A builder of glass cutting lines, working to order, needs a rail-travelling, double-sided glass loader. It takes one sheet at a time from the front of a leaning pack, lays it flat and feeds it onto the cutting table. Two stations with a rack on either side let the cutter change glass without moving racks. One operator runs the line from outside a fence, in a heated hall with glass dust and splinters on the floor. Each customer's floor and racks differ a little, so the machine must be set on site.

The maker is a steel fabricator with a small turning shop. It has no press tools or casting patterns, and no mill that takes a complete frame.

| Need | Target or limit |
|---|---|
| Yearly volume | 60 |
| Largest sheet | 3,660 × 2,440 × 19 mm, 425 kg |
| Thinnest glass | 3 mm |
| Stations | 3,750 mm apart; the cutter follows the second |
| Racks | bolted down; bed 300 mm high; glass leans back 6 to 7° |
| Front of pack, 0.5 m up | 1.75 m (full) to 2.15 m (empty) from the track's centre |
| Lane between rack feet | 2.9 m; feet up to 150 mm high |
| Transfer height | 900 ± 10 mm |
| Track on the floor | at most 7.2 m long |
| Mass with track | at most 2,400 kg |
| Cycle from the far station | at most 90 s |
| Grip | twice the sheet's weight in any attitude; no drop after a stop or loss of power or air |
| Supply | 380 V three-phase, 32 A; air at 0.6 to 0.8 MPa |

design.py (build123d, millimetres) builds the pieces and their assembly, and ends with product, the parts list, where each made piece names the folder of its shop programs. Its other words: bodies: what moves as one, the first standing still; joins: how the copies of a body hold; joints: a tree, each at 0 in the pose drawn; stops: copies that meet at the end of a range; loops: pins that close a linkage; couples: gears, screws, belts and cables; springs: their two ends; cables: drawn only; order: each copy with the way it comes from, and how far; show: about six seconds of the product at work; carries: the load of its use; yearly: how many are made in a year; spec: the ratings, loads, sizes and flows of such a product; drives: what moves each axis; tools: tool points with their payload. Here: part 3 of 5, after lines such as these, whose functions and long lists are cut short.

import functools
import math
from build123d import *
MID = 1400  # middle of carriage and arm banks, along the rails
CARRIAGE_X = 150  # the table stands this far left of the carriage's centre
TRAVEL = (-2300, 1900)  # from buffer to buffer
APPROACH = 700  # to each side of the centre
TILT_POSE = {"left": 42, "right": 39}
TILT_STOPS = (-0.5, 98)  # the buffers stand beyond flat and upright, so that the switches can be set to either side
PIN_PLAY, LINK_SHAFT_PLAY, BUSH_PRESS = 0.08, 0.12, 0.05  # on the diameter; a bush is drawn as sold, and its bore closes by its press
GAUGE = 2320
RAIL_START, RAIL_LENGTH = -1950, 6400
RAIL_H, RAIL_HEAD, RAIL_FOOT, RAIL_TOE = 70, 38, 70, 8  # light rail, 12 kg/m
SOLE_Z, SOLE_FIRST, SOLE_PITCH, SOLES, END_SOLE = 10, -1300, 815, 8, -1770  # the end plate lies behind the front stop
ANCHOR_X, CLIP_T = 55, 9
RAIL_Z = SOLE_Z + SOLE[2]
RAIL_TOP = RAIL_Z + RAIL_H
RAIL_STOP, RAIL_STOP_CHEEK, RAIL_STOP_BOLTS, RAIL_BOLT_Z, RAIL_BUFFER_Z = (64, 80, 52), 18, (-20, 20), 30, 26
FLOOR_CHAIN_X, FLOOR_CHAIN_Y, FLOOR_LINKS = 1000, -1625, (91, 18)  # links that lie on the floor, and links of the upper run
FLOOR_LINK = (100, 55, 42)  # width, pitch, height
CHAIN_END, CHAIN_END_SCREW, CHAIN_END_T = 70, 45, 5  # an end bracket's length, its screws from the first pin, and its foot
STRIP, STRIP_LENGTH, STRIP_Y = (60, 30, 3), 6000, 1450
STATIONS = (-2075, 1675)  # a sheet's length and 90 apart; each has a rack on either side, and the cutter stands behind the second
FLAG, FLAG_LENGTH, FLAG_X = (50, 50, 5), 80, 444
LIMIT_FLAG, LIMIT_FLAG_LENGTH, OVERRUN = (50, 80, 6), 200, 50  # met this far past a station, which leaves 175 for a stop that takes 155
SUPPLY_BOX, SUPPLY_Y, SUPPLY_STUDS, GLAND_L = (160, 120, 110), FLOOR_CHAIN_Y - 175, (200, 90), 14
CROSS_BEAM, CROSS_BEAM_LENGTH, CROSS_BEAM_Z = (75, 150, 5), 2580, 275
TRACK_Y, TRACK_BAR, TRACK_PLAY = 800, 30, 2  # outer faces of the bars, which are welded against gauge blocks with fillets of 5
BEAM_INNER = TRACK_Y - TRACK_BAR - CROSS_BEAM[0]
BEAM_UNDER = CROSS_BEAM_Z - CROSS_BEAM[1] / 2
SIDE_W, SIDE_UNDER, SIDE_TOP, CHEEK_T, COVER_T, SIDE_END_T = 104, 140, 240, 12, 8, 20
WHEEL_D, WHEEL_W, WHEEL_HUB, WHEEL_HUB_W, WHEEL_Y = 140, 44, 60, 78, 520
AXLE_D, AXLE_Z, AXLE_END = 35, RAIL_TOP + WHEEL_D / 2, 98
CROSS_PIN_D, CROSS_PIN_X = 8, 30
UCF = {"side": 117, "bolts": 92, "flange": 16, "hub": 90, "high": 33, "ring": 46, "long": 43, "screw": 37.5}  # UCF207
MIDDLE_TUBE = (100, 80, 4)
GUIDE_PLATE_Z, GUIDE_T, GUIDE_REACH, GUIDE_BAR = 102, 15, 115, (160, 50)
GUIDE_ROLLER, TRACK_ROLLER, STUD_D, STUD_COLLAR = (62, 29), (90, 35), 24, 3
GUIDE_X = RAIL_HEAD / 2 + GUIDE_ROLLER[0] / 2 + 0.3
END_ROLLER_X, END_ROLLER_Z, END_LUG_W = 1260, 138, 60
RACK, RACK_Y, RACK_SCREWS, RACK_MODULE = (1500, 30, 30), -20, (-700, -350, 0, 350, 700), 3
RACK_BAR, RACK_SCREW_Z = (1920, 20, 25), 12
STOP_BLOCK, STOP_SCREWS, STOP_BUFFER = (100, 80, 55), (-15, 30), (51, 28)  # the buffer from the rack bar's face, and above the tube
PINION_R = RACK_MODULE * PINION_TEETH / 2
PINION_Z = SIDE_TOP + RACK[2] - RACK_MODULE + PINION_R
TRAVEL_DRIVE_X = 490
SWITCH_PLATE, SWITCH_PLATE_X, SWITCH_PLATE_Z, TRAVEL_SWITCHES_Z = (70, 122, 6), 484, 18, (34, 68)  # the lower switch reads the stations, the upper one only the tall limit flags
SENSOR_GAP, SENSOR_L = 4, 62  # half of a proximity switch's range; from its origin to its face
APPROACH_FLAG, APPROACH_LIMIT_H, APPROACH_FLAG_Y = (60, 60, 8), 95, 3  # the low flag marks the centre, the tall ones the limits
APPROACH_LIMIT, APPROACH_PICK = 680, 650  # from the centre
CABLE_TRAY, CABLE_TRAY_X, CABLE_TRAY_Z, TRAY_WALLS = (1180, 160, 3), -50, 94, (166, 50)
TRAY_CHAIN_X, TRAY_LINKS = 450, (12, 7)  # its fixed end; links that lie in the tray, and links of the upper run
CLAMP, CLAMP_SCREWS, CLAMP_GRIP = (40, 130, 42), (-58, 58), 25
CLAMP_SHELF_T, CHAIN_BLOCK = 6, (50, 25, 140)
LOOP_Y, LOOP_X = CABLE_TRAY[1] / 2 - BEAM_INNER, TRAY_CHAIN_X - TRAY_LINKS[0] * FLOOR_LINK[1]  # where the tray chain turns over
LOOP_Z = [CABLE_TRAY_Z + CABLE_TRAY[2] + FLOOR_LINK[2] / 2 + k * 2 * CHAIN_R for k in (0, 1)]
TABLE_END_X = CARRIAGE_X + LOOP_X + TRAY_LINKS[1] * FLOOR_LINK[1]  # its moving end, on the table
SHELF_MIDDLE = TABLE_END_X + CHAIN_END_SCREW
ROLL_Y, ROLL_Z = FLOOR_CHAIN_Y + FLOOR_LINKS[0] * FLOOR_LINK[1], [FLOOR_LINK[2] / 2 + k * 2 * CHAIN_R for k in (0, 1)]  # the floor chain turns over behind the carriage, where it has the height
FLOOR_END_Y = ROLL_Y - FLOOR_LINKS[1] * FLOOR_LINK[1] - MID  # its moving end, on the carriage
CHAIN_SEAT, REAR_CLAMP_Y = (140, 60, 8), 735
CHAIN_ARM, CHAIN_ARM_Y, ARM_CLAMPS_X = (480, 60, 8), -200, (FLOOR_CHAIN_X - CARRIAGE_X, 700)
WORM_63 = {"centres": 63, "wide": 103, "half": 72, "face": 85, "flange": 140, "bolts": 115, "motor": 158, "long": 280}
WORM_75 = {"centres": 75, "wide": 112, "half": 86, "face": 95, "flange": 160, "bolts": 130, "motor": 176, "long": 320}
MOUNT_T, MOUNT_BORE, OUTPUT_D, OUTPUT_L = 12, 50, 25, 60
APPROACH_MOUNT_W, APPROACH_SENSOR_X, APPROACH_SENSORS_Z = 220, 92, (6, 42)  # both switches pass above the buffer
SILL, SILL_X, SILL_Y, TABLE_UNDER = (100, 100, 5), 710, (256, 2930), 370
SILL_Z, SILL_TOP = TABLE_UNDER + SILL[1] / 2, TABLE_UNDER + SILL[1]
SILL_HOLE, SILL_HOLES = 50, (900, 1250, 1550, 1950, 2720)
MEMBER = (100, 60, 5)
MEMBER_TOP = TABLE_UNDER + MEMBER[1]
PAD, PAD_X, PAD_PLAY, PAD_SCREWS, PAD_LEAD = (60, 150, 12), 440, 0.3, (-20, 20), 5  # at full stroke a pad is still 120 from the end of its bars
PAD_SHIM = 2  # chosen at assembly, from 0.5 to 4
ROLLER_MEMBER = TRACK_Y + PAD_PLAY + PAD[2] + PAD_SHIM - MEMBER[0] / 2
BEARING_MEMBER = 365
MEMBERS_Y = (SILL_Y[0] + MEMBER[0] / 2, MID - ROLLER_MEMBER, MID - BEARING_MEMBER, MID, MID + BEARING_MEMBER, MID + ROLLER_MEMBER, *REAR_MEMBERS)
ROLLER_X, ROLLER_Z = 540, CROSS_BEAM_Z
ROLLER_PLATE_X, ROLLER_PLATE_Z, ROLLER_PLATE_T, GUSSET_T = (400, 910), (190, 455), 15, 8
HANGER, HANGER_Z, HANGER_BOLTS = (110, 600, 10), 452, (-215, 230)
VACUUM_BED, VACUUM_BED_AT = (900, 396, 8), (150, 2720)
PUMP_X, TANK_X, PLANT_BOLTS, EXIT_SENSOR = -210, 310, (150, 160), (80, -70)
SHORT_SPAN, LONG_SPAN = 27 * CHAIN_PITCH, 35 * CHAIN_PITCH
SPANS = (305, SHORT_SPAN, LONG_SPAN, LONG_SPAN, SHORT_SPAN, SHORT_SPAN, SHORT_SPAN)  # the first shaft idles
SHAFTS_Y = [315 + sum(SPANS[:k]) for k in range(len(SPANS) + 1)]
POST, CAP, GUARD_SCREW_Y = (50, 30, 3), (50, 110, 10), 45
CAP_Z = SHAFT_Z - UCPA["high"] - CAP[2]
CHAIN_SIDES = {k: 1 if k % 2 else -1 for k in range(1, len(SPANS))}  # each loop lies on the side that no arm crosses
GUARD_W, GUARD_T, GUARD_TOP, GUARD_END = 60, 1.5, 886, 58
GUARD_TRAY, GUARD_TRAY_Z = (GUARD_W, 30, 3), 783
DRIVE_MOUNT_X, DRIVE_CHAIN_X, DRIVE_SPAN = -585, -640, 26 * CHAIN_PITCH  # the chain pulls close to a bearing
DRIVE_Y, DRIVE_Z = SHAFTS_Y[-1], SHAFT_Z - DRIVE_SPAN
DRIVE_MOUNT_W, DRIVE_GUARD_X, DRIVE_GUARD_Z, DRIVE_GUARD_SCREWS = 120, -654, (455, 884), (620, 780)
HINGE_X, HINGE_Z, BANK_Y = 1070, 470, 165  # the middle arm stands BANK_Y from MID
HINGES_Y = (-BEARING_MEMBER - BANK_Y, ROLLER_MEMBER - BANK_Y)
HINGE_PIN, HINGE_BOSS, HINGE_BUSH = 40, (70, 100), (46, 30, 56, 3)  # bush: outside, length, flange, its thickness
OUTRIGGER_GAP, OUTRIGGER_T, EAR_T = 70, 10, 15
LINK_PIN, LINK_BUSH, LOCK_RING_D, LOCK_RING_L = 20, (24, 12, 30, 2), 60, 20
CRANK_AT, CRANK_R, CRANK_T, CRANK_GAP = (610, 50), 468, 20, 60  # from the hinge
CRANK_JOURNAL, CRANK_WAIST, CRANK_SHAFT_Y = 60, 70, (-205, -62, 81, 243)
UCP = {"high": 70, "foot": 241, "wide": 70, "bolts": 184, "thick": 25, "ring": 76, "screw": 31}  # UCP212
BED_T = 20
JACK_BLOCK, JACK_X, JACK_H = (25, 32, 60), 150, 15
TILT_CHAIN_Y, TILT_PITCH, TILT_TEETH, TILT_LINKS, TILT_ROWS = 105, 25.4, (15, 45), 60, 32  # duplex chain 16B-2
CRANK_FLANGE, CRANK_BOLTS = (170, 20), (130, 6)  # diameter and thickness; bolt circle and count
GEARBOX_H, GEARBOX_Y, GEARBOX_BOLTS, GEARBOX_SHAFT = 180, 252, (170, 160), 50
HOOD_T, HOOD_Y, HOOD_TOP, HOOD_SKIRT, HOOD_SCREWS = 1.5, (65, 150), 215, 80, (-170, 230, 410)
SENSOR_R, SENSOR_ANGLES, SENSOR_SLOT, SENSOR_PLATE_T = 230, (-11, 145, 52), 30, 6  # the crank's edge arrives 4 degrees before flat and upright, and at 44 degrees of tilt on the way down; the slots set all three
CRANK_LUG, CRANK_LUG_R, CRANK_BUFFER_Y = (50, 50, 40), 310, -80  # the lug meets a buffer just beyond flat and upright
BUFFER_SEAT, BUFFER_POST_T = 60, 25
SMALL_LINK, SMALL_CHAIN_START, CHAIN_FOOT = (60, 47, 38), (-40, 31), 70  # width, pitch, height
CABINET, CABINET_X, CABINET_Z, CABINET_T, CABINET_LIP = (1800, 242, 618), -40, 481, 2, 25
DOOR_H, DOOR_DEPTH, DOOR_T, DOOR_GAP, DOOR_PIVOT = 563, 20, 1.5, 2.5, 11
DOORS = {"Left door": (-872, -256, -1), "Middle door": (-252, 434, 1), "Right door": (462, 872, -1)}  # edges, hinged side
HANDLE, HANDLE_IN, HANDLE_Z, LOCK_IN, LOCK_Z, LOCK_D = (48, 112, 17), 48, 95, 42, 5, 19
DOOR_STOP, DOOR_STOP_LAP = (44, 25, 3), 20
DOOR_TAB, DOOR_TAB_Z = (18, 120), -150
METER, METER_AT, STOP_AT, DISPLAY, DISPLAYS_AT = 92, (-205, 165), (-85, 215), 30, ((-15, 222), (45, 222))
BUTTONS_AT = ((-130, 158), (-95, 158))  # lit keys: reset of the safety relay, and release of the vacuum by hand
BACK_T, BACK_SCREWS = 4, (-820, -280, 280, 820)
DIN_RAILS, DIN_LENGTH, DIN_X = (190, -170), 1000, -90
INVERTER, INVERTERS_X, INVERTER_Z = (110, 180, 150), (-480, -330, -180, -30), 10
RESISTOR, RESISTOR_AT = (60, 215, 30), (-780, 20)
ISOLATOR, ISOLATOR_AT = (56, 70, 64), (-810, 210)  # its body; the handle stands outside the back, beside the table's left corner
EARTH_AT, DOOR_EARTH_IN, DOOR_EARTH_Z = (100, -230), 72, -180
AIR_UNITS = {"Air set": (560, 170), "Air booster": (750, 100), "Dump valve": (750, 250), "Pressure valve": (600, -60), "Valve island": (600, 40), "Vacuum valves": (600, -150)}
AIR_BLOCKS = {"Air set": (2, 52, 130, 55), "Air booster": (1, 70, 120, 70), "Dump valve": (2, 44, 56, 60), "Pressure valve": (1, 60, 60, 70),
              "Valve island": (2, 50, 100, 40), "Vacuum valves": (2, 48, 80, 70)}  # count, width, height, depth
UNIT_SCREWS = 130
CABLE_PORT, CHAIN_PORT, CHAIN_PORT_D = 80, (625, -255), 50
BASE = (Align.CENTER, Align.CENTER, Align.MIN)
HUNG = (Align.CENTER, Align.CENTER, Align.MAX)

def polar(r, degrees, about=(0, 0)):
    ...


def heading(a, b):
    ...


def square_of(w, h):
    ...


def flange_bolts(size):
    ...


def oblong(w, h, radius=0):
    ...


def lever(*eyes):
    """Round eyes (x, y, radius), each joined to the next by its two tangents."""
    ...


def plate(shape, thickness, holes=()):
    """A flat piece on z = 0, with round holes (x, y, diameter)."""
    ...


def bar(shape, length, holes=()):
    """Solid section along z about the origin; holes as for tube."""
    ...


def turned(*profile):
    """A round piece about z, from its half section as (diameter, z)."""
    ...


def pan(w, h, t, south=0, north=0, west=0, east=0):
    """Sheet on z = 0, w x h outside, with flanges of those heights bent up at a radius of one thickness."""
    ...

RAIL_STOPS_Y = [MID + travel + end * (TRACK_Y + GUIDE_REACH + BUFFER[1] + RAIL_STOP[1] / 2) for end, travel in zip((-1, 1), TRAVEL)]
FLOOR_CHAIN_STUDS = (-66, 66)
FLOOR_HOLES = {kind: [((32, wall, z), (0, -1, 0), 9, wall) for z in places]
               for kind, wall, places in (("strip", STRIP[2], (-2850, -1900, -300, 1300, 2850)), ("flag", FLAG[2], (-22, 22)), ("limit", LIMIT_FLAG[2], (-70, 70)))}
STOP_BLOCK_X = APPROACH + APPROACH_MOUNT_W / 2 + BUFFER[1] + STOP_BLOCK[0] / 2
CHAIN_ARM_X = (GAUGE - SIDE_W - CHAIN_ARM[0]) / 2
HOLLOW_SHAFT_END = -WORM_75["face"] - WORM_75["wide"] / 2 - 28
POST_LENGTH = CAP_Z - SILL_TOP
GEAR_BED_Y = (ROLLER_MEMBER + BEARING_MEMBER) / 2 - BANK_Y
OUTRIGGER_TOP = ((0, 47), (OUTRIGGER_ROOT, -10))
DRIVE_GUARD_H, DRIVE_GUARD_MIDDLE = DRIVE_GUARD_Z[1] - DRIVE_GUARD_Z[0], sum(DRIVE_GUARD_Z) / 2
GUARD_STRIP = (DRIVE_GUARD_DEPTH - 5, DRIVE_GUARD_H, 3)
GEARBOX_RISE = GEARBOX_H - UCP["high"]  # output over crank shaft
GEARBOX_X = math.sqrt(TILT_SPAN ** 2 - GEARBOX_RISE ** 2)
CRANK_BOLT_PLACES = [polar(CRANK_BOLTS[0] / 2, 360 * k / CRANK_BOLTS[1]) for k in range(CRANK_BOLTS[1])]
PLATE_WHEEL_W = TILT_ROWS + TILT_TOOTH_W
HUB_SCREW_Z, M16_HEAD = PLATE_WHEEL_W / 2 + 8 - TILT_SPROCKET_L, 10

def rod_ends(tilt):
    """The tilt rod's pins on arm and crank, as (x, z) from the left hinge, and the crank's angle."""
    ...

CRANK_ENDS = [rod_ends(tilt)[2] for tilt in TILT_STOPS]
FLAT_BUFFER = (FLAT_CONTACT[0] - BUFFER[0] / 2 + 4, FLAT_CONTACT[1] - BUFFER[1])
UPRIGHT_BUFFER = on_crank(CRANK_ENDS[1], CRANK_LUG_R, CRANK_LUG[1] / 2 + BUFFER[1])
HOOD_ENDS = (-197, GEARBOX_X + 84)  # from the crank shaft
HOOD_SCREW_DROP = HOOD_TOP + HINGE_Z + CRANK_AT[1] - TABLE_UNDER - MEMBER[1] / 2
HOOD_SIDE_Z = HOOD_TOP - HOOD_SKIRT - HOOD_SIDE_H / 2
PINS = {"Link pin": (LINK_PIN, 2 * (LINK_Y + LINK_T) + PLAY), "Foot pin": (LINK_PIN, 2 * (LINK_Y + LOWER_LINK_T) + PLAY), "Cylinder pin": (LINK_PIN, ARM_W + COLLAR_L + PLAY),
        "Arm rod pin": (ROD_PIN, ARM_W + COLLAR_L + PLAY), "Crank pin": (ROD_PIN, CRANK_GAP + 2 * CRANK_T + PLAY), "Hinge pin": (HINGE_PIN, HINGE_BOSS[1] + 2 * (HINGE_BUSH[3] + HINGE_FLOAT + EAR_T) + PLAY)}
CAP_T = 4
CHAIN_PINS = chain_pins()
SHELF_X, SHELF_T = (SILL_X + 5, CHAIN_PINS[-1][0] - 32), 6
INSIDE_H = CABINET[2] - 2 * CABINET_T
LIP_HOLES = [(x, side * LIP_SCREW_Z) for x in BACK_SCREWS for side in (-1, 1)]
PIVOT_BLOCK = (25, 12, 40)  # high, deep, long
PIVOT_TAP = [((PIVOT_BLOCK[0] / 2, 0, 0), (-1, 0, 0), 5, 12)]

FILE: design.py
def make_door_stop():
    """Along x, with its stiffening flange toward -y; the left door's tab lies in its window."""
    w, flange, t = DOOR_STOP
    with BuildPart() as stop:
        add(pan(INSIDE_H, w, t, south=flange))
        with BuildSketch():
            with Locations((DOOR_TAB_Z, w / 2 - DOOR_STOP_LAP + 1)):
                RectangleRounded(DOOR_TAB[1] + 4, DOOR_TAB[0] + 4, 2)
        extrude(amount=t, mode=Mode.SUBTRACT)
    return stop.part


def make_door_tab():
    """The locked middle door shuts over it, so that no door opens without the key."""
    return plate(oblong(*DOOR_TAB, 2), DOOR_STOP[2])


def make_earth_stud():
    return turned((0, -1), (7.5, -1), (7.5, 0), (5.3, 0), (5.3, 1), (6, 1), (6, 10.4), (4.8, 11), (0, 11))


def make_clinch_stud():
    return turned((0, 0), (6, 0), (6, 15.4), (4.8, 16), (0, 16))


EARTH_LUG = (15, 2)  # where the wire leaves the ring terminal: along x, and above its face


def make_ring_terminal():
    with BuildPart() as ring:
        add(plate(lever((0, 0, 6), (10, 0, 1.7)), 0.8, [(0, 0, 6.4)]))
        with Locations(Plane((10.2, 0, EARTH_LUG[1]), z_dir=(1, 0, 0))):
            Cylinder(2, EARTH_LUG[0] - 10.2, align=BASE)
    return ring.part


def make_pivot_block():
    (at, way, d, depth), = PIVOT_TAP
    return bar(oblong(*PIVOT_BLOCK[:2]), PIVOT_BLOCK[2], [(at, way, d, depth), (at, way, 4.2, depth + 4)])


def make_pivot_screw():
    return turned((0, -9), (5, -9), (5, 0), (6, 0), (6, 2.5), (10, 2.5), (10, 7), (4, 7), (4, 4.5), (0, 4.5))


def door_places(name):
    """Width, and x of pivot, handle and lock from the door's middle."""
    x0, x1, side = DOORS[name]
    half = (x1 - x0) / 2
    return 2 * half, side * (half - DOOR_PIVOT), -side * (half - HANDLE_IN), -side * (half - LOCK_IN)


def door(name, lock=True, panel=False):
    """Its face lies on z = 0, seen from outside with y down."""
    w, pivot, handle, lock_x = door_places(name)
    with BuildPart() as leaf:
        add(pan(w, DOOR_H, DOOR_T, *[DOOR_DEPTH] * 4))
        with BuildSketch():
            with Locations((handle, -HANDLE_Z)):
                RectangleRounded(HANDLE[0] - 8, HANDLE[1] - 8, 1)
            if lock:
                with Locations((lock_x, -LOCK_Z)):
                    Circle(LOCK_D / 2 + 0.1)
            if panel:
                with Locations((METER_AT[0], -METER_AT[1])):
                    RectangleRounded(METER, METER, 1)
                with Locations(*[(x, -z) for x, z in DISPLAYS_AT]):
                    RectangleRounded(DISPLAY, DISPLAY, 1)
                with Locations(*[(x, -z) for x, z in (STOP_AT, *BUTTONS_AT)]):
                    Circle(11.2)  # for 22 mm buttons
        extrude(amount=DOOR_T, mode=Mode.SUBTRACT)
        with Locations(Plane((pivot, 0, DOOR_PIVOT), z_dir=(0, 1, 0))):
            Cylinder(3.15, DOOR_H + 2, mode=Mode.SUBTRACT)
    return leaf.part


def make_left_door():
    return door("Left door", lock=False, panel=True)


def make_middle_door():
    return door("Middle door")


def make_right_door():
    return door("Right door")


def panel_unit(w, h, depth, rim, recess, deep):
    """A unit that clips into a cut-out w x h: its rim stands on z = 0, its body goes to -z, and two sprung tabs catch behind the door."""
    with BuildPart() as unit:
        with BuildSketch():
            RectangleRounded(w, h, 1.2)
        extrude(amount=-depth)
        with BuildSketch(Plane.YZ):
            for s in (-1, 1):
                Polygon(*[(s * (h / 2 + y), z) for y, z in ((0, -DOOR_T), (0.6, -DOOR_T), (0, -DOOR_T - 6))][::s], align=None)
        extrude(amount=6, both=True)
        with BuildSketch(Plane.YZ):
            for s in (-1, 1):
                Polygon(*[(s * (h / 2 + y), z) for y, z in ((0, 0), (0, 0.5 - DOOR_T), (-1.2, 0.5 - DOOR_T), (-1.2, -14), (-2.4, -14), (-2.4, 0))][::-s], align=None)
        extrude(amount=w, both=True, mode=Mode.SUBTRACT)
        with BuildSketch():
            RectangleRounded(w + 2 * rim, h + 2 * rim, 3)
        extrude(amount=3)
        with BuildSketch(Plane.XY.offset(3)):
            RectangleRounded(*recess, 2)
        extrude(amount=-deep, mode=Mode.SUBTRACT)
    return unit.part


def make_door_handle():
    return panel_unit(HANDLE[0] - 8, HANDLE[1] - 8, HANDLE[2], 4, (HANDLE[0] - 16, HANDLE[1] - 18), HANDLE[2])


def make_panel_meter():
    return panel_unit(METER, METER, 60, 2, (70, 56), 1)


def make_vacuum_display():
    return panel_unit(DISPLAY, DISPLAY, 35, 3, (24, 16), 1)


def make_stop_button():
    return turned((0, -50), (20, -50), (20, -13), (22, -13), (22, 0), (30, 0), (30, 8), (20, 8), (20, 18), (40, 20), (40, 27), (28, 32), (0, 33))


def make_stop_button_nut():
    return hexagon(28, 0, 6, 22)


def make_push_button():
    return turned((0, -50), (20, -50), (20, -13), (22, -13), (22, 0), (29, 0), (29, 9), (27, 11), (23, 11), (23, 9.5), (0, 10))


def make_isolator_handle():
    with BuildPart() as handle:
        add(plate(oblong(66, 66, 6), 6))
        add(turned((0, -14), (22, -14), (22, 0), (60, 0), (60, 16), (0, 16)))
        Box(60, 14, 38, align=BASE)
        with Locations(Plane((18, 0, 27), z_dir=(0, 1, 0))):
            Cylinder(4.5, 14, mode=Mode.SUBTRACT)  # for the padlock
    return handle.part


def make_isolator():
    with BuildPart() as body:
        Box(*ISOLATOR, align=BASE)
        Cylinder(11, 12, align=BASE, mode=Mode.SUBTRACT)
    return body.part


LOCK_DEPTH = DOOR_DEPTH + DOOR_STOP[2]


def make_lock_body():
    return turned((14.1, 0.1 - LOCK_DEPTH), (LOCK_D, 0.1 - LOCK_DEPTH), (LOCK_D, 0), (23, 0), (22, 3), (16.1, 3), (16.1, -2.1), (14.1, -2.1))


def make_lock_nut():
    return hexagon(22, 0, 3, LOCK_D)


def make_lock_plug():
    with BuildPart() as plug:
        add(turned((0, -LOCK_DEPTH), (14, -LOCK_DEPTH), (14, -2), (16, -2), (16, 3), (0, 3)))
        with Locations((0, 0, -LOCK_DEPTH)):
            Box(7.9, 7.9, 2.8, align=HUNG)  # square for the tongue
            Cylinder(2.5, 16, mode=Mode.SUBTRACT)
        with Locations((0, 0, 3)):
            Box(2, 9, 8, mode=Mode.SUBTRACT)  # key slot
    return plug.part


def make_lock_tongue():
    with BuildPart() as tongue:
        with BuildSketch(Plane.XY.offset(-LOCK_DEPTH)):
            with Locations((15, 0)):
                SlotCenterToCenter(30, 18)
            Rectangle(8, 8, mode=Mode.SUBTRACT)
        extrude(amount=-3)
    return tongue.part


DIN_SCREWS = (-480, 0, 480)
BACK_HOLES = [(x, z, 6) for x, z in (*LIP_HOLES, EARTH_AT)]
BACK_HOLES += [(side * SILL_X - CABINET_X, HANGER_Z + z - CABINET_Z, 14) for side in (-1, 1) for z in HANGER_BOLTS]
BACK_HOLES += [(side * SILL_X - CABINET_X, SILL_Z - CABINET_Z, CABLE_PORT) for side in (-1, 1)] + [(*CHAIN_PORT, CHAIN_PORT_D), (*ISOLATOR_AT, 22.4)]
BACK_HOLES += [(DIN_X + x, z, 4) for z in DIN_RAILS for x in DIN_SCREWS]
BACK_HOLES += [(x, INVERTER_Z + side * (INVERTER[1] / 2 + 9), 4) for x in INVERTERS_X for side in (-1, 1)]
BACK_HOLES += [(RESISTOR_AT[0], RESISTOR_AT[1] + side * (RESISTOR[1] / 2 + 9), 4) for side in (-1, 1)]
BACK_HOLES += [(x + side * UNIT_SCREWS / 2, z, 4) for x, z in AIR_UNITS.values() for side in (-1, 1)]


def make_cabinet_back():
    return plate(oblong(CABINET[0], CABINET[2], 4), BACK_T, BACK_HOLES)


def make_din_rail():
    with BuildPart() as rail:  # EN 60715, 35 x 7.5
        with BuildSketch(Plane.YZ):
            half = [(13.5, 0), (13.5, 6.5), (17.5, 6.5), (17.5, 7.5), (12.5, 7.5), (12.5, 1)]
            Polygon(*half, *[(-y, z) for y, z in reversed(half)], align=None)
        extrude(amount=DIN_LENGTH / 2, both=True)
        with Locations(*[(x, 0) for x in DIN_SCREWS]):
            Hole(2.25)
    return rail.part


DEVICES = {"Main switch": (54, 90, 75), "Motor breaker": (45, 90, 78), "Control breaker": (36, 90, 75), "Contactor": (45, 78, 88), "Safety relay": (22.5, 100, 115), "Power supply": (40, 125, 113),
           "Controller": (150, 90, 82), "Brake rectifier": (18, 80, 60), "Terminal strip": (250, 48, 44)}


def din_device(name):
    """It snaps over the flanges of a top-hat rail on z = 0; the terminals lie on the two steps."""
    w, h, depth = DEVICES[name]
    with BuildPart() as device:
        with BuildSketch(Plane.YZ):
            half = [(16.3, 7.5), (16.3, 20), (17.5, 20), (17.5, 6.5), (16.9, 6.5), (17.5, 4), (18.7, 4), (18.7, 20), (20, 20), (20, 4), (h / 2, 4), (h / 2, 0.7 * depth), (h / 4, 0.7 * depth), (h / 4, depth)]
            Polygon(*half, *[(-y, z) for y, z in reversed(half)], align=None)
        extrude(amount=w / 2, both=True)
    return device.part


def make_main_switch():
    return din_device("Main switch")


def make_motor_breaker():
    return din_device("Motor breaker")


def make_control_breaker():
    return din_device("Control breaker")


def make_contactor():
    return din_device("Contactor")


def make_safety_relay():
    return din_device("Safety relay")


def make_power_supply():
    return din_device("Power supply")


def make_controller():
    return din_device("Controller")


def make_brake_rectifier():
    return din_device("Brake rectifier")


def make_terminal_strip():
    return din_device("Terminal strip")


def make_inverter():
    w, h, depth = INVERTER
    with BuildPart() as inverter:
        add(plate(oblong(w, h + 36, 4), 4, [(0, side * (h / 2 + 9), 4.5) for side in (-1, 1)]))
        Box(w, h, depth, align=BASE)
        with Locations((0, 0, 26)):
            with GridLocations(16, 1, 6, 1):
                Box(10, h, 36, mode=Mode.SUBTRACT)  # heat sink
        with Locations((0, 35, depth)):
            Box(66, 76, 10)  # keypad
    return inverter.part


def make_braking_resistor():
    w, h, depth = RESISTOR
    with BuildPart() as resistor:
        add(plate(oblong(w, h + 36, 4), 4, [(0, side * (h / 2 + 9), 4.5) for side in (-1, 1)]))
        Box(w, h, depth, align=BASE)
    return resistor.part


def air_unit(count, w, h, depth):
    """Blocks side by side on a foot with two screws."""
    with BuildPart() as unit:
        add(plate(oblong(UNIT_SCREWS + 20, 50, 4), 4, [(side * UNIT_SCREWS / 2, 0, 4.5) for side in (-1, 1)]))
        with Locations((0, 0, 4)):
            Box(count * (w + 2), 44, 24, align=BASE)
        with Locations((0, 0, 28)):
            with GridLocations(w + 2, 1, count, 1):
                Box(w, h, depth, align=BASE)
    return unit.part


def make_air_set():
    return air_unit(*AIR_BLOCKS["Air set"])


def make_air_booster():
    return air_unit(*AIR_BLOCKS["Air booster"])


def make_dump_valve():
    return air_unit(*AIR_BLOCKS["Dump valve"])


def make_pressure_valve():
    return air_unit(*AIR_BLOCKS["Pressure valve"])


def make_valve_island():
    return air_unit(*AIR_BLOCKS["Valve island"])


def make_vacuum_valves():
    return air_unit(*AIR_BLOCKS["Vacuum valves"])

# ======================================================================== standard fasteners
def hexagon(across, z0, z1, bore=0):
    with BuildPart() as part:
        with BuildSketch(Plane.XY.offset(z0)):
            RegularPolygon(across / 2, 6, major_radius=False)
            if bore:
                Circle(bore / 2, mode=Mode.SUBTRACT)
        extrude(amount=z1 - z0)
    return part.part


def hex_bolt(d, length, across, head, flange=0):
    with BuildPart() as bolt:
        add(hexagon(across, 0, head))
        add(turned((0, 0), (d, 0), (d, 0.6 - length), (d - 1.2, -length), (0, -length)))
        if flange:
            Cylinder(flange / 2, 0.2 * d, align=BASE)
    return bolt.part


def cap_screw(d, length, head, key):
    with BuildPart() as screw:
        add(turned((0, d), (head - 0.2 * d, d), (head, 0.9 * d), (head, 0), (d, 0), (d, 0.6 - length), (d - 1.2, -length), (0, -length)))
        add(hexagon(key, 0.45 * d, d), mode=Mode.SUBTRACT)
    return screw.part


WASHERS = {8: (16, 1.6), 10: (20, 2), 16: (30, 3)}  # outside and thickness, ISO 7089


def with_washer(screw, d):
    """A screw with its captive washer, which bears on z = 0."""
    outside, thickness = WASHERS[d]
    with BuildPart() as unit:
        with Locations((0, 0, thickness)):
            add(screw)
        Cylinder(outside / 2, thickness, align=BASE)
    return unit.part


def washer(bore, outside, thickness):
    return turned((bore, 0), (outside, 0), (outside, thickness), (bore, thickness))


def set_screw(d, length):
    with BuildPart() as screw:
        add(turned((0, 0), (d, 0), (d, 0.6 - length), (d - 1.2, -length), (0, -length)))
        add(hexagon(d / 2, -0.39 * length, 0), mode=Mode.SUBTRACT)
    return screw.part


# ======================================================================== putting it together
X, Y, Z = Vector(1, 0, 0), Vector(0, 1, 0), Vector(0, 0, 1)
SIDES = (-1, 1)
HALF_TURN = Pos(0, MID, 0) * Rot(0, 0, 180) * Pos(0, -MID, 0)  # takes the left bank to the right one's place
BANK_SIDES = {"left": Location(), "right": HALF_TURN}
PLACES, BODIES, JOINS, JOINTS, LOOPS, COUPLES, STOPS, SPRINGS, DRIVES, TOOLS, CABLES, ORDER = {}, {"track": []}, [], [], [], [], [], [], [], [], [], []


def at(point, z=Z, x=None):
    return Location(Plane(Vector(point), x_dir=x, z_dir=z))


def upright(x, y, z, thickness, along=X):
    """A flat piece that stands across the rails, its middle at y."""
    return at((x, y + thickness / 2, z), -Y, along)


def slanted(degrees):
    return Vector(math.cos(math.radians(degrees)), 0, math.sin(math.radians(degrees)))


def numbers(vector):
    return [round(v, 4) for v in vector]


class Stage:
    """Where pieces are put together: the body that they belong to, the frame of their places, and the steps so far."""

    def __init__(self, body, frame=Location(), steps=None):
        self.body, self.frame, self.steps = body, frame, [] if steps is None else steps

    def on(self, body=None, frame=Location()):
        return Stage(body or self.body, self.frame * frame, self.steps)

    def aside(self, body=None, frame=Location()):
        return Stage(body or self.body, self.frame * frame)

    def point(self, point):
        return numbers((self.frame * Pos(Vector(point))).position)

    def way(self, direction):
        return numbers(Vector(self.point(direction)) - self.frame.position)

    def copy(self, piece, place, body=None, **joins):
        PLACES.setdefault(piece, []).append(self.frame * place)
        name = f"{piece}-{len(PLACES[piece])}"
        BODIES.setdefault(body or self.body, []).append(name)
        for kind, others in joins.items():
            JOINS.extend([name, other, kind] for other in ([others] if isinstance(others, str) else others))
        return name

    def step(self, names, come, travel):
        if isinstance(come, str):
            self.steps.append({"put": names, "in_place": come})
        elif isinstance(come, list):
            self.steps.append({"put": names, "path": [self.way(move) for move in come]})
        else:
            self.steps.append({"put": names, "from": self.way(Vector(come).normalized()), "travel": travel})

    def put(self, piece, place, come=None, travel=150, **joins):
        """One copy; unless told otherwise it comes along its own z."""
        name = self.copy(piece, place, **joins)
        self.step([name], come or Plane(place).z_dir, travel)
        return name

    def unit(self, fixed, moving, place, body, come=None, travel=150, **joins):
        """The two parts of a bought unit; the joins are those of the second."""
        names = [self.copy(fixed, place), self.copy(moving, place, body, **joins)]
        self.step(names, come or Plane(place).z_dir, travel)
        return names

    def fit(self, name, group, come, travel):
        self.steps.append({"group": name, "steps": group.steps})
        self.step(["@" + name], come, travel)

    def joint(self, name, moves, point, axis, span=None, kind="hinge", **more):
        JOINTS.append({"name": name, "type": kind, "on": self.body, "moves": moves, "at": self.point(point), "axis": self.way(axis), **({"range": list(span)} if span else {}), **more})

    def loop(self, other, point, axis):
        LOOPS.append({"between": [self.body, other], "at": self.point(point), "axis": self.way(axis)})

    def spot(self, point, direction):
        return [self.body, self.point(point), self.way(Vector(direction).normalized())]


def fit_roller(stage, kind, place, thickness, name):
    """A stud roller through a plate of that thickness, with its nut."""
    roller = stage.unit(kind + " stud", kind, place, name, travel=60)[1]
    stage.put("Thin nut M30" if kind == "Track roller" else "Thin nut M24", place * at((0, 0, -thickness), -Z), travel=30)
    stage.on(frame=place).joint(name, name, (0, 0, 0), Z)
    return roller


def fit_pin(stage, pin_name, point, front):
    """A headed pin from behind, held in front by a cap and a screw."""
    d, length = PINS[pin_name]
    reach = Y * front * length / 2
    name = stage.put(pin_name, at(Vector(point) - reach, -Y * front), travel=length + 10)
    stage.put("Small pin cap" if d == LINK_PIN else "Large pin cap", at(Vector(point) + reach, Y * front), travel=30)
    stage.put("Cap screw M8x16", at(Vector(point) + reach + Y * front * CAP_T, Y * front), travel=30)
    return name


def fit_worm_drive(stage, name, place, size, body, bolt_way=None):
    """A worm gearmotor against its mounting plate, with four bolts."""
    names = stage.unit(name + " gearmotor", name + " output", place, body, -Plane(place).z_dir, OUTPUT_L + 4)
    for x, y in flange_bolts(size):
        stage.put("Flange bolt M8x25", place * Pos(x, y, MOUNT_T), bolt_way, 28)
    return names


def fit_set_screw(stage, place, z, shaft, d, length, way=Y):
    return stage.put(f"Set screw M{d}x{length}", place * at(Z * z + way * (shaft / 2 + length), way), travel=25 if d < 10 else 45)


def lock_pin(stage, point, pin_d, way, d, length):
    """A grub screw keeps the pin from turning in its cheeks, so that only the bushes wear."""
    fit_set_screw(stage, Pos(Vector(point)), 0, pin_d - PIN_PLAY, d, length, way)


def fit_earth_terminal(stage, place):
    for piece, z in (("Ring terminal", 0), ("Toothed washer", 0.8), ("Nut M6", 1.5)):
        stage.put(piece, place * Pos(0, 0, z), travel=20)


CARRIAGE_EARTH = at((TRAVEL_DRIVE_X + MOUNT_T + 1, WHEEL_Y + 142, AXLE_Z + 100), X, -Z)
TABLE_EARTH = Pos(SHELF_MIDDLE, MID + LOOP_Y, TABLE_UNDER + 1)
TRAVEL_SWITCH_Y = LOOP_Y + (CABLE_TRAY[1] + SWITCH_PLATE[0]) / 2
TRAVEL_SWITCHES = [Vector(FLAG_X + SENSOR_GAP + SENSOR_L, TRAVEL_SWITCH_Y, z) for z in TRAVEL_SWITCHES_Z]
APPROACH_SWITCHES = [Vector(APPROACH_SENSOR_X, MID + APPROACH_FLAG_Y - SENSOR_GAP - SENSOR_L, PINION_Z + z) for z in APPROACH_SENSORS_Z]
SWITCH_KINDS = ("Proximity switch", "Limit switch")
EXIT_SENSOR_AT = Vector(*VACUUM_BED_AT, MEMBER_TOP + VACUUM_BED[2]) + Vector(*EXIT_SENSOR)


def fit_clamp(stage, place):
    stage.put("Cable clamp", place, travel=60)
    for y in CLAMP_SCREWS:
        stage.put("Cap screw M5x30", place * Pos(0, y, CLAMP_GRIP), travel=50)


def fit_chain(stage, piece, pin, way, foot, screw, come):
    """A wide chain from the pin of its end bracket, and the bracket's two screws."""
    place = at(pin, Z, way)
    stage.put(piece, place, come)
    for y in CLAMP_SCREWS:
        stage.put(screw, place * at((-CHAIN_END_SCREW, y, foot * (FLOOR_LINK[2] / 2 - CHAIN_END_T)), Z * -foot), travel=40)


def fit_to_floor(shop, piece, place, holes, thickness):
    for hole in holes:
        shop.put("Floor stud", Pos(hole))
    shop.put(piece, place, Z)
    for hole in holes:
        shop.put("Nut M8", Pos(Vector(hole) + Z * thickness))


def lay_track(shop):
    rails, buffers = {}, {}
    for side in SIDES:
        line = shop.on(frame=Pos(CARRIAGE_X + side * GAUGE / 2, 0, 0))
        soles = [END_SOLE] + [SOLE_FIRST + k * SOLE_PITCH for k in range(SOLES)]
        for y in soles:
            for s in SIDES:
                line.put("Anchor", Pos(s * ANCHOR_X, y, 0))
            line.put("Sole plate", Pos(0, y, SOLE_Z))
        rails[side] = line.put("Rail", at((0, RAIL_START + RAIL_LENGTH / 2, RAIL_Z), -Y, X), Z)
        for end, y in zip(SIDES, RAIL_STOPS_Y):
            stop = at((0, y, RAIL_Z), Y * -end, X * end)
            line.put("Rail stop", stop, Y * end, 250)
            for z in RAIL_STOP_BOLTS:
                line.put("Bolt M12x50", stop * at((RAIL_STOP_CHEEK, RAIL_BOLT_Z, z), X, Z), travel=70)
                line.put("Nut M12", stop * at((-RAIL_STOP_CHEEK, RAIL_BOLT_Z, z), -X, Z), travel=30)
            buffers[side, end] = line.put("Buffer", stop * Pos(0, RAIL_H + RAIL_BUFFER_Z, RAIL_STOP[1] / 2), travel=30)
        for y in soles:
            for s in SIDES:
                line.put("Rail clip", at((s * ANCHOR_X, y, RAIL_Z), Z, X * s), clamp=rails[side])
                line.put("Nut M12", Pos(s * ANCHOR_X, y, RAIL_Z + RAIL_TOE + CLIP_T))
    angles = [("Guide strip", "strip", STRIP[2], FLOOR_CHAIN_X - FLOOR_LINK[0] / 2 - 6, STRIP_Y)]
    for end, station in zip(SIDES, STATIONS):
        x, y = CARRIAGE_X + FLAG_X, MID + TRAVEL_SWITCH_Y + station
        angles += [("Station flag", "flag", FLAG[2], x, y), ("Limit flag", "limit", LIMIT_FLAG[2], x, y + end * (OVERRUN + LIMIT_FLAG_LENGTH / 2))]
    for piece, kind, thickness, x, y in angles:
        fit_to_floor(shop, piece, at((x, y, 0), Y, -X), [(x - hole[0], y + hole[2], 0) for hole, *_ in FLOOR_HOLES[kind]], thickness)
    studs = [(FLOOR_CHAIN_X + x, FLOOR_CHAIN_Y - CHAIN_END_SCREW, 0) for x in FLOOR_CHAIN_STUDS]
    fit_to_floor(shop, "Floor chain", at((FLOOR_CHAIN_X, FLOOR_CHAIN_Y, ROLL_Z[0]), Z, Y), studs, CHAIN_END_T)
    fit_to_floor(shop, "Supply box", Pos(FLOOR_CHAIN_X, SUPPLY_Y, 0), [(FLOOR_CHAIN_X + x, SUPPLY_Y + y, 0) for x, y in square_of(*SUPPLY_STUDS)], 5)
    return rails, buffers


def build_carriage(shop, rails, buffers):
    """Fillet welds throughout."""
    stage = shop.aside("carriage", Pos(CARRIAGE_X, MID, 0))
    beams, tracks = {}, {}
    middle = stage.put("Middle tube", at((0, 0, SIDE_TOP - MIDDLE_TUBE[1] / 2), X, Y), Z)
    cheeks = {}
    for side in SIDES:
        x = side * GAUGE / 2
        inner = stage.put("Side cheek", at((x - side * (SIDE_W - CHEEK_T) / 2 - CHEEK_T / 2, 0, 0), X, Y), X * side, weld=middle)
        cover = stage.put("Side cover", Pos(x, 0, SIDE_TOP - COVER_T), weld=inner)
        cheeks[side] = [inner, stage.put("Side cheek", at((x + side * (SIDE_W - CHEEK_T) / 2 - CHEEK_T / 2, 0, 0), X, Y), X * side, weld=cover)]
    for end in SIDES:
        y = end * (BEAM_INNER + CROSS_BEAM[0] / 2)
        beams[end] = stage.put("Cross beam", at((0, y, CROSS_BEAM_Z), X, Y), Z, weld=cheeks[-1] + cheeks[1])
        tracks[end], _ = [stage.put("Track bar", at((0, end * (TRACK_Y - TRACK_BAR / 2), z), X, Y), Y * end, weld=beams[end])
                          for z in (BEAM_UNDER + TRACK_BAR / 2, BEAM_UNDER + 1.5 * TRACK_BAR + TRACK_ROLLER[0] + TRACK_PLAY)]
        for side in SIDES:
            stage.put("Cross beam cap", at((side * CROSS_BEAM_LENGTH / 2, y, CROSS_BEAM_Z), X * side, Y * side), weld=beams[end])
            stage.put("Roller lug", upright(side * END_ROLLER_X, end * (TRACK_Y - 48), END_ROLLER_Z, GUIDE_T), -Z, weld=beams[end])
            shut = stage.put("Side end", upright(side * GAUGE / 2, end * (TRACK_Y - SIDE_END_T / 2), 0, SIDE_END_T), Y * end, weld=cheeks[side])
            guide = stage.put("Guide plate", at((side * GAUGE / 2, end * TRACK_Y, GUIDE_PLATE_Z), Z, X * end), Y * end, weld=shut)
            if side > 0:
                STOPS.append({"joint": "travel", "at": TRAVEL[end > 0], "between": [guide, buffers[side, end]]})
    rack_back = RACK_Y + RACK[1] / 2
    rack_bar = stage.put("Rack bar", at((0, rack_back + RACK_BAR[1] / 2, SIDE_TOP + RACK_BAR[2] / 2), X, Y), Z, weld=middle)
    for k in (-1, 0, 1):
        x, (flag, high) = APPROACH_SENSOR_X + k * (APPROACH_LIMIT + APPROACH_FLAG[0] / 2), ("Approach limit flag", APPROACH_LIMIT_H) if k else ("Approach flag", APPROACH_FLAG[1])
        stage.put(flag, upright(x, APPROACH_FLAG_Y + APPROACH_FLAG[2] / 2, SIDE_TOP + RACK_BAR[2] + high / 2, APPROACH_FLAG[2]), Z, weld=rack_bar)
    tray = stage.put("Cable tray", Pos(CABLE_TRAY_X, LOOP_Y, CABLE_TRAY_Z), Y, weld=beams[-1])
    stage.put("Switch plate", at((SWITCH_PLATE_X, TRAVEL_SWITCH_Y, SWITCH_PLATE_Z), X, Y), Y, weld=tray)
    chain_x, (seat_w, _, seat_t) = ARM_CLAMPS_X[0], CHAIN_SEAT
    hooks = [stage.put("Chain hook", at((chain_x + (s * (seat_w + seat_t) - seat_t) / 2, 0, 0), X, Y), -Z, weld=beams[1]) for s in SIDES]
    for y, z in ((REAR_CLAMP_Y, SIDE_UNDER), (FLOOR_END_Y - CHAIN_END_SCREW, BEAM_UNDER - seat_t)):
        stage.put("Chain seat", Pos(chain_x, y, z), -Z, weld=hooks)
    stage.put("Chain arm", Pos(CHAIN_ARM_X, CHAIN_ARM_Y, SIDE_UNDER), -Z, weld=cheeks[1][0])
    mount = stage.put("Travel mount", at((TRAVEL_DRIVE_X, WHEEL_Y, AXLE_Z), X, Y), -Y, 40, weld=beams[1])
    stage.put("Earth stud", CARRIAGE_EARTH, travel=20, weld=mount)
    fit_earth_terminal(stage, CARRIAGE_EARTH)

    def bearing(place, body):
        stage.unit("Wheel bearing", "Wheel bearing ring", place, body, travel=60)
        for x, y in square_of(UCF["bolts"], UCF["bolts"]):
            stage.put("Bolt M12x30", place * Pos(x, y, UCF["flange"]), travel=40)
        return place

    for body, y, sides in (("front left wheel", -WHEEL_Y, (-1,)), ("front right wheel", -WHEEL_Y, (1,)), ("drive axle", WHEEL_Y, SIDES)):
        spindle = stage.on(body)
        bearings = [bearing(at((side * (GAUGE - SIDE_W) / 2, y, AXLE_Z), X * -side, Y * side), body) for side in sides]
        wheels = [spindle.put("Travel wheel", at((side * GAUGE / 2, y, AXLE_Z), X, Z), -Z) for side in sides]
        if len(sides) == 2:
            drive = fit_worm_drive(stage, "Travel", at((TRAVEL_DRIVE_X + MOUNT_T, y, AXLE_Z), -X, -Y), WORM_75, body)
            DRIVES.append({"joint": "travel", "by": drive, "rated": 2100, "peak": 3800, "speed": 410, "brake": True})  # 150 N m on wheels of 140
            ring = spindle.put("Locking ring", at((TRAVEL_DRIVE_X + MOUNT_T - HOLLOW_SHAFT_END, y, AXLE_Z), X), travel=40, clamp=drive[1])
            axle = spindle.put("Drive axle", at((0, y, AXLE_Z), X, Z), X, GAUGE + 300, clamp=ring)
        else:
            axle = spindle.put("Stub axle", at((sides[0] * GAUGE / 2, y, AXLE_Z), X, Z), X * sides[0], 220)
        for side, wheel in zip(sides, wheels):
            spindle.put("Spring pin", at((side * GAUGE / 2 + CROSS_PIN_X, y, AXLE_Z), -Z), press=[wheel, axle])
            bearings.append(bearing(at((side * (GAUGE + SIDE_W) / 2, y, AXLE_Z), X * side, Y * -side), body))
        for place in bearings:
            fit_set_screw(spindle, place, UCF["screw"], AXLE_D, 8, 6)
        stage.joint(body, body, (sides[0] * GAUGE / 2, y, AXLE_Z), X)
        COUPLES.append({"follows": body, "drive": "travel", "between": [wheels[0], rails[sides[0]]], "friction": True})
    for switch, point in zip(SWITCH_KINDS, TRAVEL_SWITCHES):
        stage.put(switch, at(point, -X), X, 80)
        for s in SIDES:
            stage.put("Switch nut", at((SWITCH_PLATE_X + (s > 0) * SWITCH_PLATE[2], point.Y, point.Z), X * s, Y), travel=45)
    fit_chain(stage, "Tray chain", (TRAY_CHAIN_X, LOOP_Y, LOOP_Z[0]), -X, -1, "Cap screw M5x10", Z)
    for x, y in (*[(x, CHAIN_ARM_Y) for x in ARM_CLAMPS_X], (chain_x, REAR_CLAMP_Y)):
        fit_clamp(stage, at((x, y, SIDE_UNDER), -Z, -Y))
    for n, (side, end) in enumerate((side, end) for side in SIDES for end in SIDES):
        for s in SIDES:
            place = at((side * GAUGE / 2 + s * GUIDE_X, end * (TRACK_Y + GUIDE_REACH - GUIDE_BAR[1] / 2), GUIDE_PLATE_Z), -Z)
            fit_roller(stage, "Guide roller", place, GUIDE_T, f"guide roller {2 * n + (s > 0) + 1}")
            jack = Pos(place.position + Z * GUIDE_T / 2)
            fit_set_screw(stage, jack, 0, STUD_D, 8, 30, X * s)
            stage.put("Thin nut M8", jack * at(X * s * (GUIDE_BAR[0] / 2 - GUIDE_X), X * s, Y), travel=25)
        fit_roller(stage, "Track roller", at((side * END_ROLLER_X, end * (TRACK_Y - 48 + GUIDE_T / 2), END_ROLLER_Z), Y * end), GUIDE_T, f"end roller {n + 1}")
    shop.fit("carriage", stage, Z, 400)
    fit_chain(shop.on("carriage", stage.frame), "Floor chain loop", (chain_x, FLOOR_END_Y, ROLL_Z[1]), Y, -1, "Cap screw M5x12", Z)
    shop.joint("travel", "carriage", (CARRIAGE_X, MID, RAIL_TOP), Y, TRAVEL, "slide", lifts_off=True)  # the carriage rests on its rails by its weight
    return tracks


def weld_table(stage):
    """Fillet welds throughout."""
    sills, members, posts, bosses = {}, [], {}, {}
    sills[-1] = stage.put("Sill", at((-SILL_X, sum(SILL_Y) / 2, SILL_Z), -Y, X), Z)
    for k, y in enumerate(MEMBERS_Y):
        turn = -1 if k == 2 else 1
        members.append(stage.put("Drive member" if k in (2, 4) else "Cross member", at((0, y, TABLE_UNDER + MEMBER[1] / 2), X * turn, Y * turn), Z, weld=sills[-1]))
    sills[1] = stage.put("Sill", at((SILL_X, sum(SILL_Y) / 2, SILL_Z), -Y, -X), X, weld=members)
    for side in SIDES:
        stage.put("Sill cap", at((side * SILL_X, SILL_Y[1], SILL_Z), Y, X), weld=sills[side])
        hanger = stage.put("Hanger", upright(side * SILL_X, SILL_Y[0] - HANGER[2] / 2, HANGER_Z, HANGER[2]), weld=sills[side])
        for k, y in enumerate(SHAFTS_Y):
            posts[side, k] = stage.put("Post", Pos(side * SILL_X, y, SILL_TOP + POST_LENGTH / 2), weld=sills[side])
            stage.put("Post cap", at((side * SILL_X, y, CAP_Z), Z, X * side), weld=posts[side, k])
    for k, side in CHAIN_SIDES.items():
        place = at((side * (SILL_X + POST[0] / 2 + GUARD_W), SHAFTS_Y[k] + SPANS[k] / 2, GUARD_TRAY_Z), Y * side, X * -side)
        stage.put("Long tray" if SPANS[k] == LONG_SPAN else "Short tray", place, X * side, 60, weld=[posts[side, k], posts[side, k + 1]])
    stage.put("Chain shelf", Pos(0, SILL_Y[0], CHAIN_PINS[-1][1] - SMALL_LINK[2] / 2 - SHELF_T), Y, weld=hanger)
    for (name, turn), side, near in zip(BANK_SIDES.items(), SIDES, (members[3:6], members[3:0:-1])):
        half = stage.on(frame=turn)
        for k, y in enumerate(MID + BANK_Y + y for y in HINGES_Y):
            cheeks = [half.put("Outrigger cheek", upright(-HINGE_X, y + s * (OUTRIGGER_GAP + OUTRIGGER_T) / 2, HINGE_Z, OUTRIGGER_T), -X, weld=sills[side]) for s in SIDES]
            slope = slanted(heading(*OUTRIGGER_TOP))
            half.put("Outrigger cover", at(Vector(-HINGE_X, y, HINGE_Z + OUTRIGGER_TOP[0][1] - 9) + slope * 185, slope.cross(Y), slope), weld=cheeks)
            bosses[name, k] = half.put("Hinge boss", at((-HINGE_X, y, HINGE_Z), Y), travel=110, weld=cheeks)
        crank = half.on(frame=Pos(CRANK_AT[0] - HINGE_X, MID + BANK_Y, 0))
        for y, member in zip((-BANK_Y, BEARING_MEMBER - BANK_Y), near):
            pad = crank.put("Bearing pad", Pos(0, y, MEMBER_TOP), weld=member)
            crank.put("Jack block", at((JACK_X + JACK_BLOCK[0] / 2, y, MEMBER_TOP + BED_T + JACK_BLOCK[1] / 2), -Y, X), Z, weld=pad)
        for s in SIDES:
            crank.put("Gear bed", Pos(GEARBOX_X + s * GEARBOX_BOLTS[0] / 2, GEAR_BED_Y, MEMBER_TOP), weld=near[1:])
        crank.put("Sensor plate", upright(0, (MEMBER[0] + SENSOR_PLATE_T) / 2 - BANK_Y, HINGE_Z + CRANK_AT[1], SENSOR_PLATE_T), Y, 100, weld=near[0])
        seat = (FLAT_BUFFER[0], (MEMBER[0] + BUFFER_SEAT) / 2 - BANK_Y, HINGE_Z + CRANK_AT[1] + FLAT_BUFFER[1] - BUFFER_SEAT / 2)
        crank.put("Buffer seat", at(seat, Z, Y), Y, 100, weld=near[0])
        crank.put("Buffer post", upright(0, CRANK_BUFFER_Y, HINGE_Z + CRANK_AT[1], BUFFER_POST_T), -X, weld=sills[side])
    for end, member in zip(SIDES, (members[1], members[5])):
        for side in SIDES:
            y = MID + end * (ROLLER_MEMBER + (MEMBER[0] + ROLLER_PLATE_T) / 2)
            cheek = stage.put("Roller plate", at((0, y + side * ROLLER_PLATE_T / 2, 0), Y * -side, X * side), -Z, weld=[member, sills[side]])
            corner = (side * (SILL_X + SILL[0] / 2), y + end * ROLLER_PLATE_T / 2, ROLLER_PLATE_Z[1] - GUSSET_T)
            stage.put("Roller gusset", at(corner, Z, X * side if side == end else Y * end), X * side + Y * end, 60, weld=[cheek, sills[side]])
    mount = stage.put("Approach mount", upright(0, MID - (MEMBER[0] + MOUNT_T) / 2, PINION_Z, MOUNT_T), -Z, weld=members[3])
    wall = stage.put("Conveyor mount", at((DRIVE_MOUNT_X, DRIVE_Y, DRIVE_Z), -X, -Y), Z, weld=members[7])
    stage.put("Guard strip", upright(DRIVE_GUARD_X + GUARD_STRIP[0] / 2, DRIVE_Y - (DRIVE_MOUNT_W + GUARD_STRIP[2]) / 2, DRIVE_GUARD_MIDDLE, GUARD_STRIP[2]), -Y, 60, weld=wall)
    shelf = stage.put("Clamp shelf", Pos(SHELF_MIDDLE, MID + LOOP_Y, TABLE_UNDER - CLAMP_SHELF_T), -Z, weld=members[1])
    stage.put("Chain block", at((SHELF_MIDDLE, MID + LOOP_Y, TABLE_UNDER - CLAMP_SHELF_T - CHAIN_BLOCK[1] / 2), -Y, X), -Z, weld=shelf)
    stage.put("Earth stud", TABLE_EARTH, travel=20, weld=shelf)
    stage.put("Vacuum bed", Pos(*VACUUM_BED_AT, MEMBER_TOP), weld=members[6:])
    return mount, bosses


def build_table(shop, tracks):
    stage = shop.aside("table")
    mount, bosses = weld_table(stage)
    fit_earth_terminal(stage, TABLE_EARTH)
    for name, turn in BANK_SIDES.items():
        for k, y in enumerate(HINGES_Y):
            for s in SIDES:
                stage.on(frame=turn).put("Hinge bush", at((-HINGE_X, MID + BANK_Y + y + s * HINGE_BOSS[1] / 2, HINGE_Z), Y * s), travel=40, press=bosses[name, k])
    for n, (side, end) in enumerate((side, end) for side in SIDES for end in SIDES):
        face = MID + end * (ROLLER_MEMBER + MEMBER[0] / 2)
        roller = fit_roller(stage, "Track roller", at((side * ROLLER_X, face, ROLLER_Z), Y * -end), ROLLER_PLATE_T, f"table roller {n + 1}")
        COUPLES.append({"follows": f"table roller {n + 1}", "drive": "approach", "between": [roller, tracks[end]], "friction": True})
        pad = at((side * PAD_X, face, ROLLER_Z), Y * -end, X)
        stage.put("Pad shim", pad, travel=40)
        stage.put("Side pad", pad * Pos(0, 0, PAD_SHIM) * Rot(90, 0, 0), Y * -end, 40)
        for z in PAD_SCREWS:
            stage.put("Washer screw M8x30", pad * Pos(0, z, PAD_SHIM + PAD[2]), travel=40)
    stage.put("Glass sensor", Pos(EXIT_SENSOR_AT))
    stage.put("Thin nut M16", at(EXIT_SENSOR_AT - Z * VACUUM_BED[2], -Z, X), travel=40)
    for side in SIDES:
        for y in SILL_HOLES:
            stage.put("Sill grommet", at((side * (SILL_X - SILL[0] / 2), y, SILL_Z), X * -side), travel=20)
    shop.fit("table", stage, X, CROSS_BEAM_LENGTH)

    table, carriage = shop.on("table"), shop.on("carriage", Pos(CARRIAGE_X, MID, 0))
    span = (CARRIAGE_X - APPROACH, CARRIAGE_X + APPROACH)
    carriage.joint("approach", "table", (-CARRIAGE_X, 0, ROLLER_Z), X, span, "slide")
    place = at((0, MID - MEMBER[0] / 2 - MOUNT_T, PINION_Z), Y, -X)
    drive = fit_worm_drive(table, "Approach", place, WORM_63, "pinion")
    seat = place * Pos(0, 0, RACK_Y + MEMBER[0] / 2 + MOUNT_T)
    bench = table.aside("pinion")
    pinion = bench.put("Pinion", seat)
    fit_set_screw(bench, seat, -RACK[1] / 2 - 6.5, OUTPUT_D, 6, 10, -Y)
    table.fit("pinion", bench, [Y * 130, Z * 700], 0)
    for switch, point in zip(SWITCH_KINDS, APPROACH_SWITCHES):
        table.put(switch, at(point, Y), [Y * 140, Z * 700])
        table.put("Switch nut", at((point.X, MID - MEMBER[0] / 2, point.Z), Y, X), [Y * 140, Z * 700])
    fit_chain(table, "Tray chain loop", (TABLE_END_X, MID + LOOP_Y, LOOP_Z[1]), -X, 1, "Cap screw M5x12", Y)
    rack = carriage.put("Rack", Pos(0, RACK_Y, SIDE_TOP), X, RACK[0])
    for x in RACK_SCREWS:
        carriage.put("Cap screw M8x35", at((x, RACK_Y - RACK[1] / 2 + 8, SIDE_TOP + RACK_SCREW_Z), -Y), travel=50)
    for side, reach in zip(SIDES, span):
        x, back = side * STOP_BLOCK_X, RACK_Y + RACK[1] / 2
        carriage.put("Stop block", at((x, back - STOP_BLOCK[1] / 2, SIDE_TOP + STOP_BLOCK[2] / 2), Y * -side, X * side), -Y, 100)
        for s in STOP_SCREWS:
            carriage.put("Cap screw M12x100", at((x + side * s, back - STOP_BLOCK[1], SIDE_TOP + RACK_SCREW_Z), -Y), travel=120)
        buffer = carriage.put("Buffer", at((x - side * STOP_BLOCK[0] / 2, back - STOP_BUFFER[0], SIDE_TOP + STOP_BUFFER[1]), X * -side), travel=30)
        STOPS.append({"joint": "approach", "at": reach, "between": [mount, buffer]})
    table.joint("pinion", "pinion", seat.position, Y)
    COUPLES.append({"follows": "pinion", "drive": "approach", "ratio": round(math.degrees(1 / PINION_R), 4), "between": [pinion, rack], "unit": True})
    DRIVES.append({"joint": "approach", "by": drive, "rated": 3000, "peak": 5400, "speed": 183, "brake": True})  # 115 N m on a pinion of 75
    for piece, x in (("Vacuum pump", PUMP_X), ("Vacuum tank", TANK_X)):
        foot = Pos(VACUUM_BED_AT[0] + x, VACUUM_BED_AT[1], MEMBER_TOP + VACUUM_BED[2])
        table.put(piece, foot, travel=400)
        for point in square_of(*PLANT_BOLTS):
            table.put("Bolt M8x16", foot * Pos(*point, 8), travel=20)

def build_tilt_drive(shop, side):
    table = shop.on("table", BANK_SIDES[side] * Pos(CRANK_AT[0] - HINGE_X, MID + BANK_Y, HINGE_Z + CRANK_AT[1]))
    crank, output, turn = f"{side} crank", f"{side} tilt motor", Rot(0, -rod_ends(TILT_POSE[side])[2], 0)
    bearings = [at((0, -BANK_Y, 0), -Y, X), at((0, BEARING_MEMBER - BANK_Y, 0), Y, -X)]
    for n, place in enumerate(bearings, 1):
        bench = table.aside(frame=at((0, place.position.Y, JACK_H - UCP["high"]), -X, Y))
        bench.put("Bolt M16x45", Pos(0, 0, -UCP["foot"] / 2 - M16_HEAD))
        bench.put("Thin nut M16", Pos(0, 0, -JACK_X), -Z, 40)
        table.fit(f"{side} jack screw {n}", bench, -X, 40)
    bench = table.aside(crank, turn)
    shaft = bench.put("Crank shaft", at((0, 0, 0), Y, X))
    bench.put("Crank flange", upright(0, CRANK_SHAFT_Y[2] - CRANK_FLANGE[1] / 2, 0, CRANK_FLANGE[1]), Y, 200, weld=shaft)
    plates = [bench.put("Crank plate", upright(0, s * (CRANK_GAP + CRANK_T) / 2, 0, CRANK_T), -Y, 280, weld=shaft) for s in (1, -1)]
    lug = bench.put("Crank lug", at((CRANK_LUG_R, -CRANK_GAP / 2 - CRANK_T - CRANK_LUG[2] / 2, 0), -Y, X), weld=plates[1])
    seat = at((0, TILT_CHAIN_Y, 0), -Y, X)
    large = bench.put("Crank sprocket", seat, Y, 180)
    for point in CRANK_BOLT_PLACES:
        bench.put("Washer bolt M16x70", seat * at((*point, -PLATE_WHEEL_W / 2), -Z), travel=80)
    blocks = Stage("table", table.frame, bench.steps)
    for place in bearings:
        blocks.unit("Crank bearing", "Crank bearing ring", place, crank, travel=90)
        fit_set_screw(blocks.on(crank), place, UCP["screw"], CRANK_JOURNAL, 10, 10)
    for tilt, (x, z), way in zip(TILT_STOPS, (FLAT_BUFFER, UPRIGHT_BUFFER), (Z, slanted(CRANK_ENDS[1] - 90))):
        buffer = table.put("Buffer", at((x, CRANK_BUFFER_Y, z), way), travel=30)
        STOPS.append({"joint": f"{side} tilt", "at": tilt - TILT_POSE[side], "between": [lug, buffer]})
    for a in SENSOR_ANGLES:
        (x, z), face = polar(SENSOR_R, a), MEMBER[0] / 2 - BANK_Y
        table.put("Proximity switch", at((x, -CRANK_GAP / 2 - CRANK_T - SENSOR_GAP - SENSOR_L, z), Y), -Y, 75)
        table.put("Switch nut", at((x, face + SENSOR_PLATE_T, z), Y), travel=60)
        table.put("Switch nut", at((x, face, z), -Y), travel=20)
    table.fit(crank, bench, Z, 700)
    for place in bearings:
        for s in SIDES:
            table.put("Washer bolt M16x45", place * at((s * UCP["bolts"] / 2, UCP["thick"] - UCP["high"], 0), Y), travel=60)

    bench = table.aside()
    foot, axis = Pos(GEARBOX_X, GEARBOX_Y, -UCP["high"]), at((GEARBOX_X, GEARBOX_Y, GEARBOX_RISE), -Y, X)
    drive = [bench.copy("Tilt gearmotor", foot), bench.copy("Tilt output", axis, output)]
    bench.step(drive, Z, 100)
    seat = Pos(GEARBOX_X, 0, GEARBOX_RISE) * seat
    small = bench.on(output).put("Motor sprocket", seat, travel=90)
    fit_set_screw(bench.on(output), seat, HUB_SCREW_Z, GEARBOX_SHAFT, 10, 16)
    table.fit(f"{side} tilt gearmotor", bench, Z, 600)
    for point in square_of(*GEARBOX_BOLTS):
        table.put("Washer bolt M16x45", foot * Pos(*point, UCP["thick"]), [Z * 48, Y * math.copysign(25, point[1]) + Z * 25, Z * 500])
    chain = table.put("Tilt chain", at((0, TILT_CHAIN_Y, 0), -Y, Vector(GEARBOX_X, 0, GEARBOX_RISE)), "wound")
    bench = table.aside()
    hood = bench.put("Chain hood", at((sum(HOOD_ENDS) / 2, sum(HOOD_Y) / 2, HOOD_TOP), -Z, X), Z)
    bench.put("Hood side", at((sum(HOOD_ENDS) / 2, HOOD_Y[0], HOOD_SIDE_Z), Y, X), -Y, 100, weld=hood)
    table.fit(f"{side} chain hood", bench, Z, 500)
    for x in HOOD_SCREWS:
        table.put("Cap screw M5x8", at((x, HOOD_Y[1] - HOOD_T, HOOD_TOP - HOOD_SCREW_DROP), -Y), travel=20)
    table.joint(crank, crank, (0, 0, 0), -Y)
    table.joint(output, output, axis.position, -Y)
    COUPLES.append({"follows": output, "drive": crank, "between": [small, large], "belt": chain})
    # 1510 N m at the gearmotor, 3:1 by chain, and 1.23 at least by the crank
    DRIVES.append({"joint": f"{side} tilt", "by": drive, "rated": 5550, "peak": 9000, "speed": 15, "brake": True})
